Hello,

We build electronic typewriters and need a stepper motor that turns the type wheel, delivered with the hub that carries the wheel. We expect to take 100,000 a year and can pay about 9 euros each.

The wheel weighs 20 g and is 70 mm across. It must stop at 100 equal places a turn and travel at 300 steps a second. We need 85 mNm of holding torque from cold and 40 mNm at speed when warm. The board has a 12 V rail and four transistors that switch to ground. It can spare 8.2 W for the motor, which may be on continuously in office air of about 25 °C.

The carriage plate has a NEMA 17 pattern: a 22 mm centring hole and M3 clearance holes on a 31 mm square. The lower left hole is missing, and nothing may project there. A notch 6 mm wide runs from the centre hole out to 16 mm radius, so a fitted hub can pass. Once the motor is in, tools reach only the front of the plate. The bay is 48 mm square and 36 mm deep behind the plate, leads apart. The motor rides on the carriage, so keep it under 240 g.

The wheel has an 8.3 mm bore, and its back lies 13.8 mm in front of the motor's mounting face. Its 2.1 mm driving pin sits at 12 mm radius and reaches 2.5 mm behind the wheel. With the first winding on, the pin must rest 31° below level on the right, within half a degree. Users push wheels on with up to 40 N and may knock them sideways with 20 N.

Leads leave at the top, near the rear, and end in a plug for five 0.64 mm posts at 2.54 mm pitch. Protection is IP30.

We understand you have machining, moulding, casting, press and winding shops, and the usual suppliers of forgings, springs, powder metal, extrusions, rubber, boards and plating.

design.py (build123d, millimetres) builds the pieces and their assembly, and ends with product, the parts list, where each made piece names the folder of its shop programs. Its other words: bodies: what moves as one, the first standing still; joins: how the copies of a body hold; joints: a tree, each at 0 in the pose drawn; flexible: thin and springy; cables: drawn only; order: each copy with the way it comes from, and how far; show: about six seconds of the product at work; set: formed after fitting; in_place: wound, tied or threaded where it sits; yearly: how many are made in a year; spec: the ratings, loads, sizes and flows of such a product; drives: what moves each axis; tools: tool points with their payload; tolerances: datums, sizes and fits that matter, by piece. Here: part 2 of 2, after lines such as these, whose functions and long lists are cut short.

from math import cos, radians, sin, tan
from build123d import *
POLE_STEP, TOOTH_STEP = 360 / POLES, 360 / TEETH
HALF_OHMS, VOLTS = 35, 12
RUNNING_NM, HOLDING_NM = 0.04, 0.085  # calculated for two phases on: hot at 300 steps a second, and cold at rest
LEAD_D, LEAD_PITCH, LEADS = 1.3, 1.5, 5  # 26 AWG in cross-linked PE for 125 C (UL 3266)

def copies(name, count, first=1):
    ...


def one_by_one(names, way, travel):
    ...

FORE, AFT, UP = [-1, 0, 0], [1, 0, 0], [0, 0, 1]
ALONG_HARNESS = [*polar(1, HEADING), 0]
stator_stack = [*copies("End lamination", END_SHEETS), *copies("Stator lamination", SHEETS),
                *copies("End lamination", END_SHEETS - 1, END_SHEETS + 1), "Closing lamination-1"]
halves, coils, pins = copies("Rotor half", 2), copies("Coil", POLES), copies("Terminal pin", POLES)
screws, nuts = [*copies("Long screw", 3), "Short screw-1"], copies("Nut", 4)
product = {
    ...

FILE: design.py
    "order": [
        # The leads are soldered in, trimmed to 1 mm and laced down while both faces of the ring lie open.
        {"group": "ring", "steps": [{"put": ["Terminal ring-1"]}, {"put": ["Lacing cord-1"], "in_place": "tied"}]},
        {"group": "stator", "steps": [
            {"put": stator_stack[:1]},
            *one_by_one(stator_stack[1:], AFT, 1),  # the stack is then cured, ground in one holding and washed
            {"put": ["Coil insulator-1"], "from": FORE, "travel": 15},
            {"put": ["Terminal insulator-1"], "from": AFT, "travel": 15},
            {"put": pins, "from": AFT, "travel": 8},
            *[{"put": [name], "in_place": "wound"} for name in coils],  # the winder wraps the ends, and the pins are dipped in solder
            {"put": ["@ring"], "from": AFT, "travel": 25},
            {"put": ["Grommet-1"], "from": UP, "travel": 15}]},
        {"group": "pack", "steps": [{"put": halves[:1]}, *one_by_one(["Spring pin-1", "Magnet-1", halves[1]], AFT, 15)]},
        {"group": "rotor", "steps": [
            {"put": ["Shaft-1"]},
            *one_by_one(["@pack", "Spacer-1"], AFT, 25),
            {"put": ["Bearing inner ring-1", "Bearing outer ring-1"], "from": FORE, "travel": 30},
            {"put": ["Bearing inner ring-2", "Bearing outer ring-2"], "from": AFT, "travel": 30}]},
        {"group": "hub", "steps": [{"put": ["Hub nose-1"]}, {"put": ["Hub disc-1"], "from": AFT, "travel": 12}, {"put": ["Drive arm-1"], "from": AFT, "travel": 18}]},
        {"group": "plug", "steps": [{"put": ["Plug-1", *copies("Contact", LEADS)]}]},
        # The motor is built upward on the rear bell, whose pocket holds washer and shim.
        {"put": ["Rear bell-1"]},
        *one_by_one(["Wave washer-1", "Shim-1"], FORE, 15),
        {"put": ["@stator"], "from": FORE, "travel": 30},
        {"put": ["@rotor"], "from": FORE, "travel": 45},  # still unmagnetised, so it neither pulls nor gathers swarf
        {"put": ["Front bell-1"], "from": FORE, "travel": 45},
        {"put": nuts, "from": FORE, "travel": 10},
        {"put": screws, "from": AFT, "travel": 50},
        # The closed motor is magnetised along its axis in a pulse coil. Phase A then holds the rotor, while the press, located on the studs,
        # holds the arm's hole at ARM_ANGLE and drives the hub to its stop: the hole meets a step within 0.2 degrees, whatever the play in the case.
        {"put": ["@hub"], "from": FORE, "travel": 35},
        {"put": ["Label-1"], "from": [0, -1, 0], "travel": 10},
        {"put": ["Sleeve-1"], "from": ALONG_HARNESS, "travel": 20},
        {"put": ["@plug"], "from": ALONG_HARNESS, "travel": 20},
    ],
    "show": [*[{"move": {"shaft": steps * TOOTH_STEP / 4}, "seconds": 0.6} for steps in (25, 8, 58, 41, 77, 100)],
             {"move": {"shaft": 0}, "seconds": 2.4, "steady": True}],
    "spec": {"grams": 211, "volts": VOLTS, "watts": 8.2, "ip": 30, "mates": [["Front bell-1", "NEMA 17"]],
             "loads": [{"joint": "shaft", "newton_metres": HOLDING_NM}, {"on": "Hub nose-1", "newtons": 20, "way": [0, 0, -1]},
                       {"on": "Hub nose-1", "newtons": 40, "way": AFT}]},
}
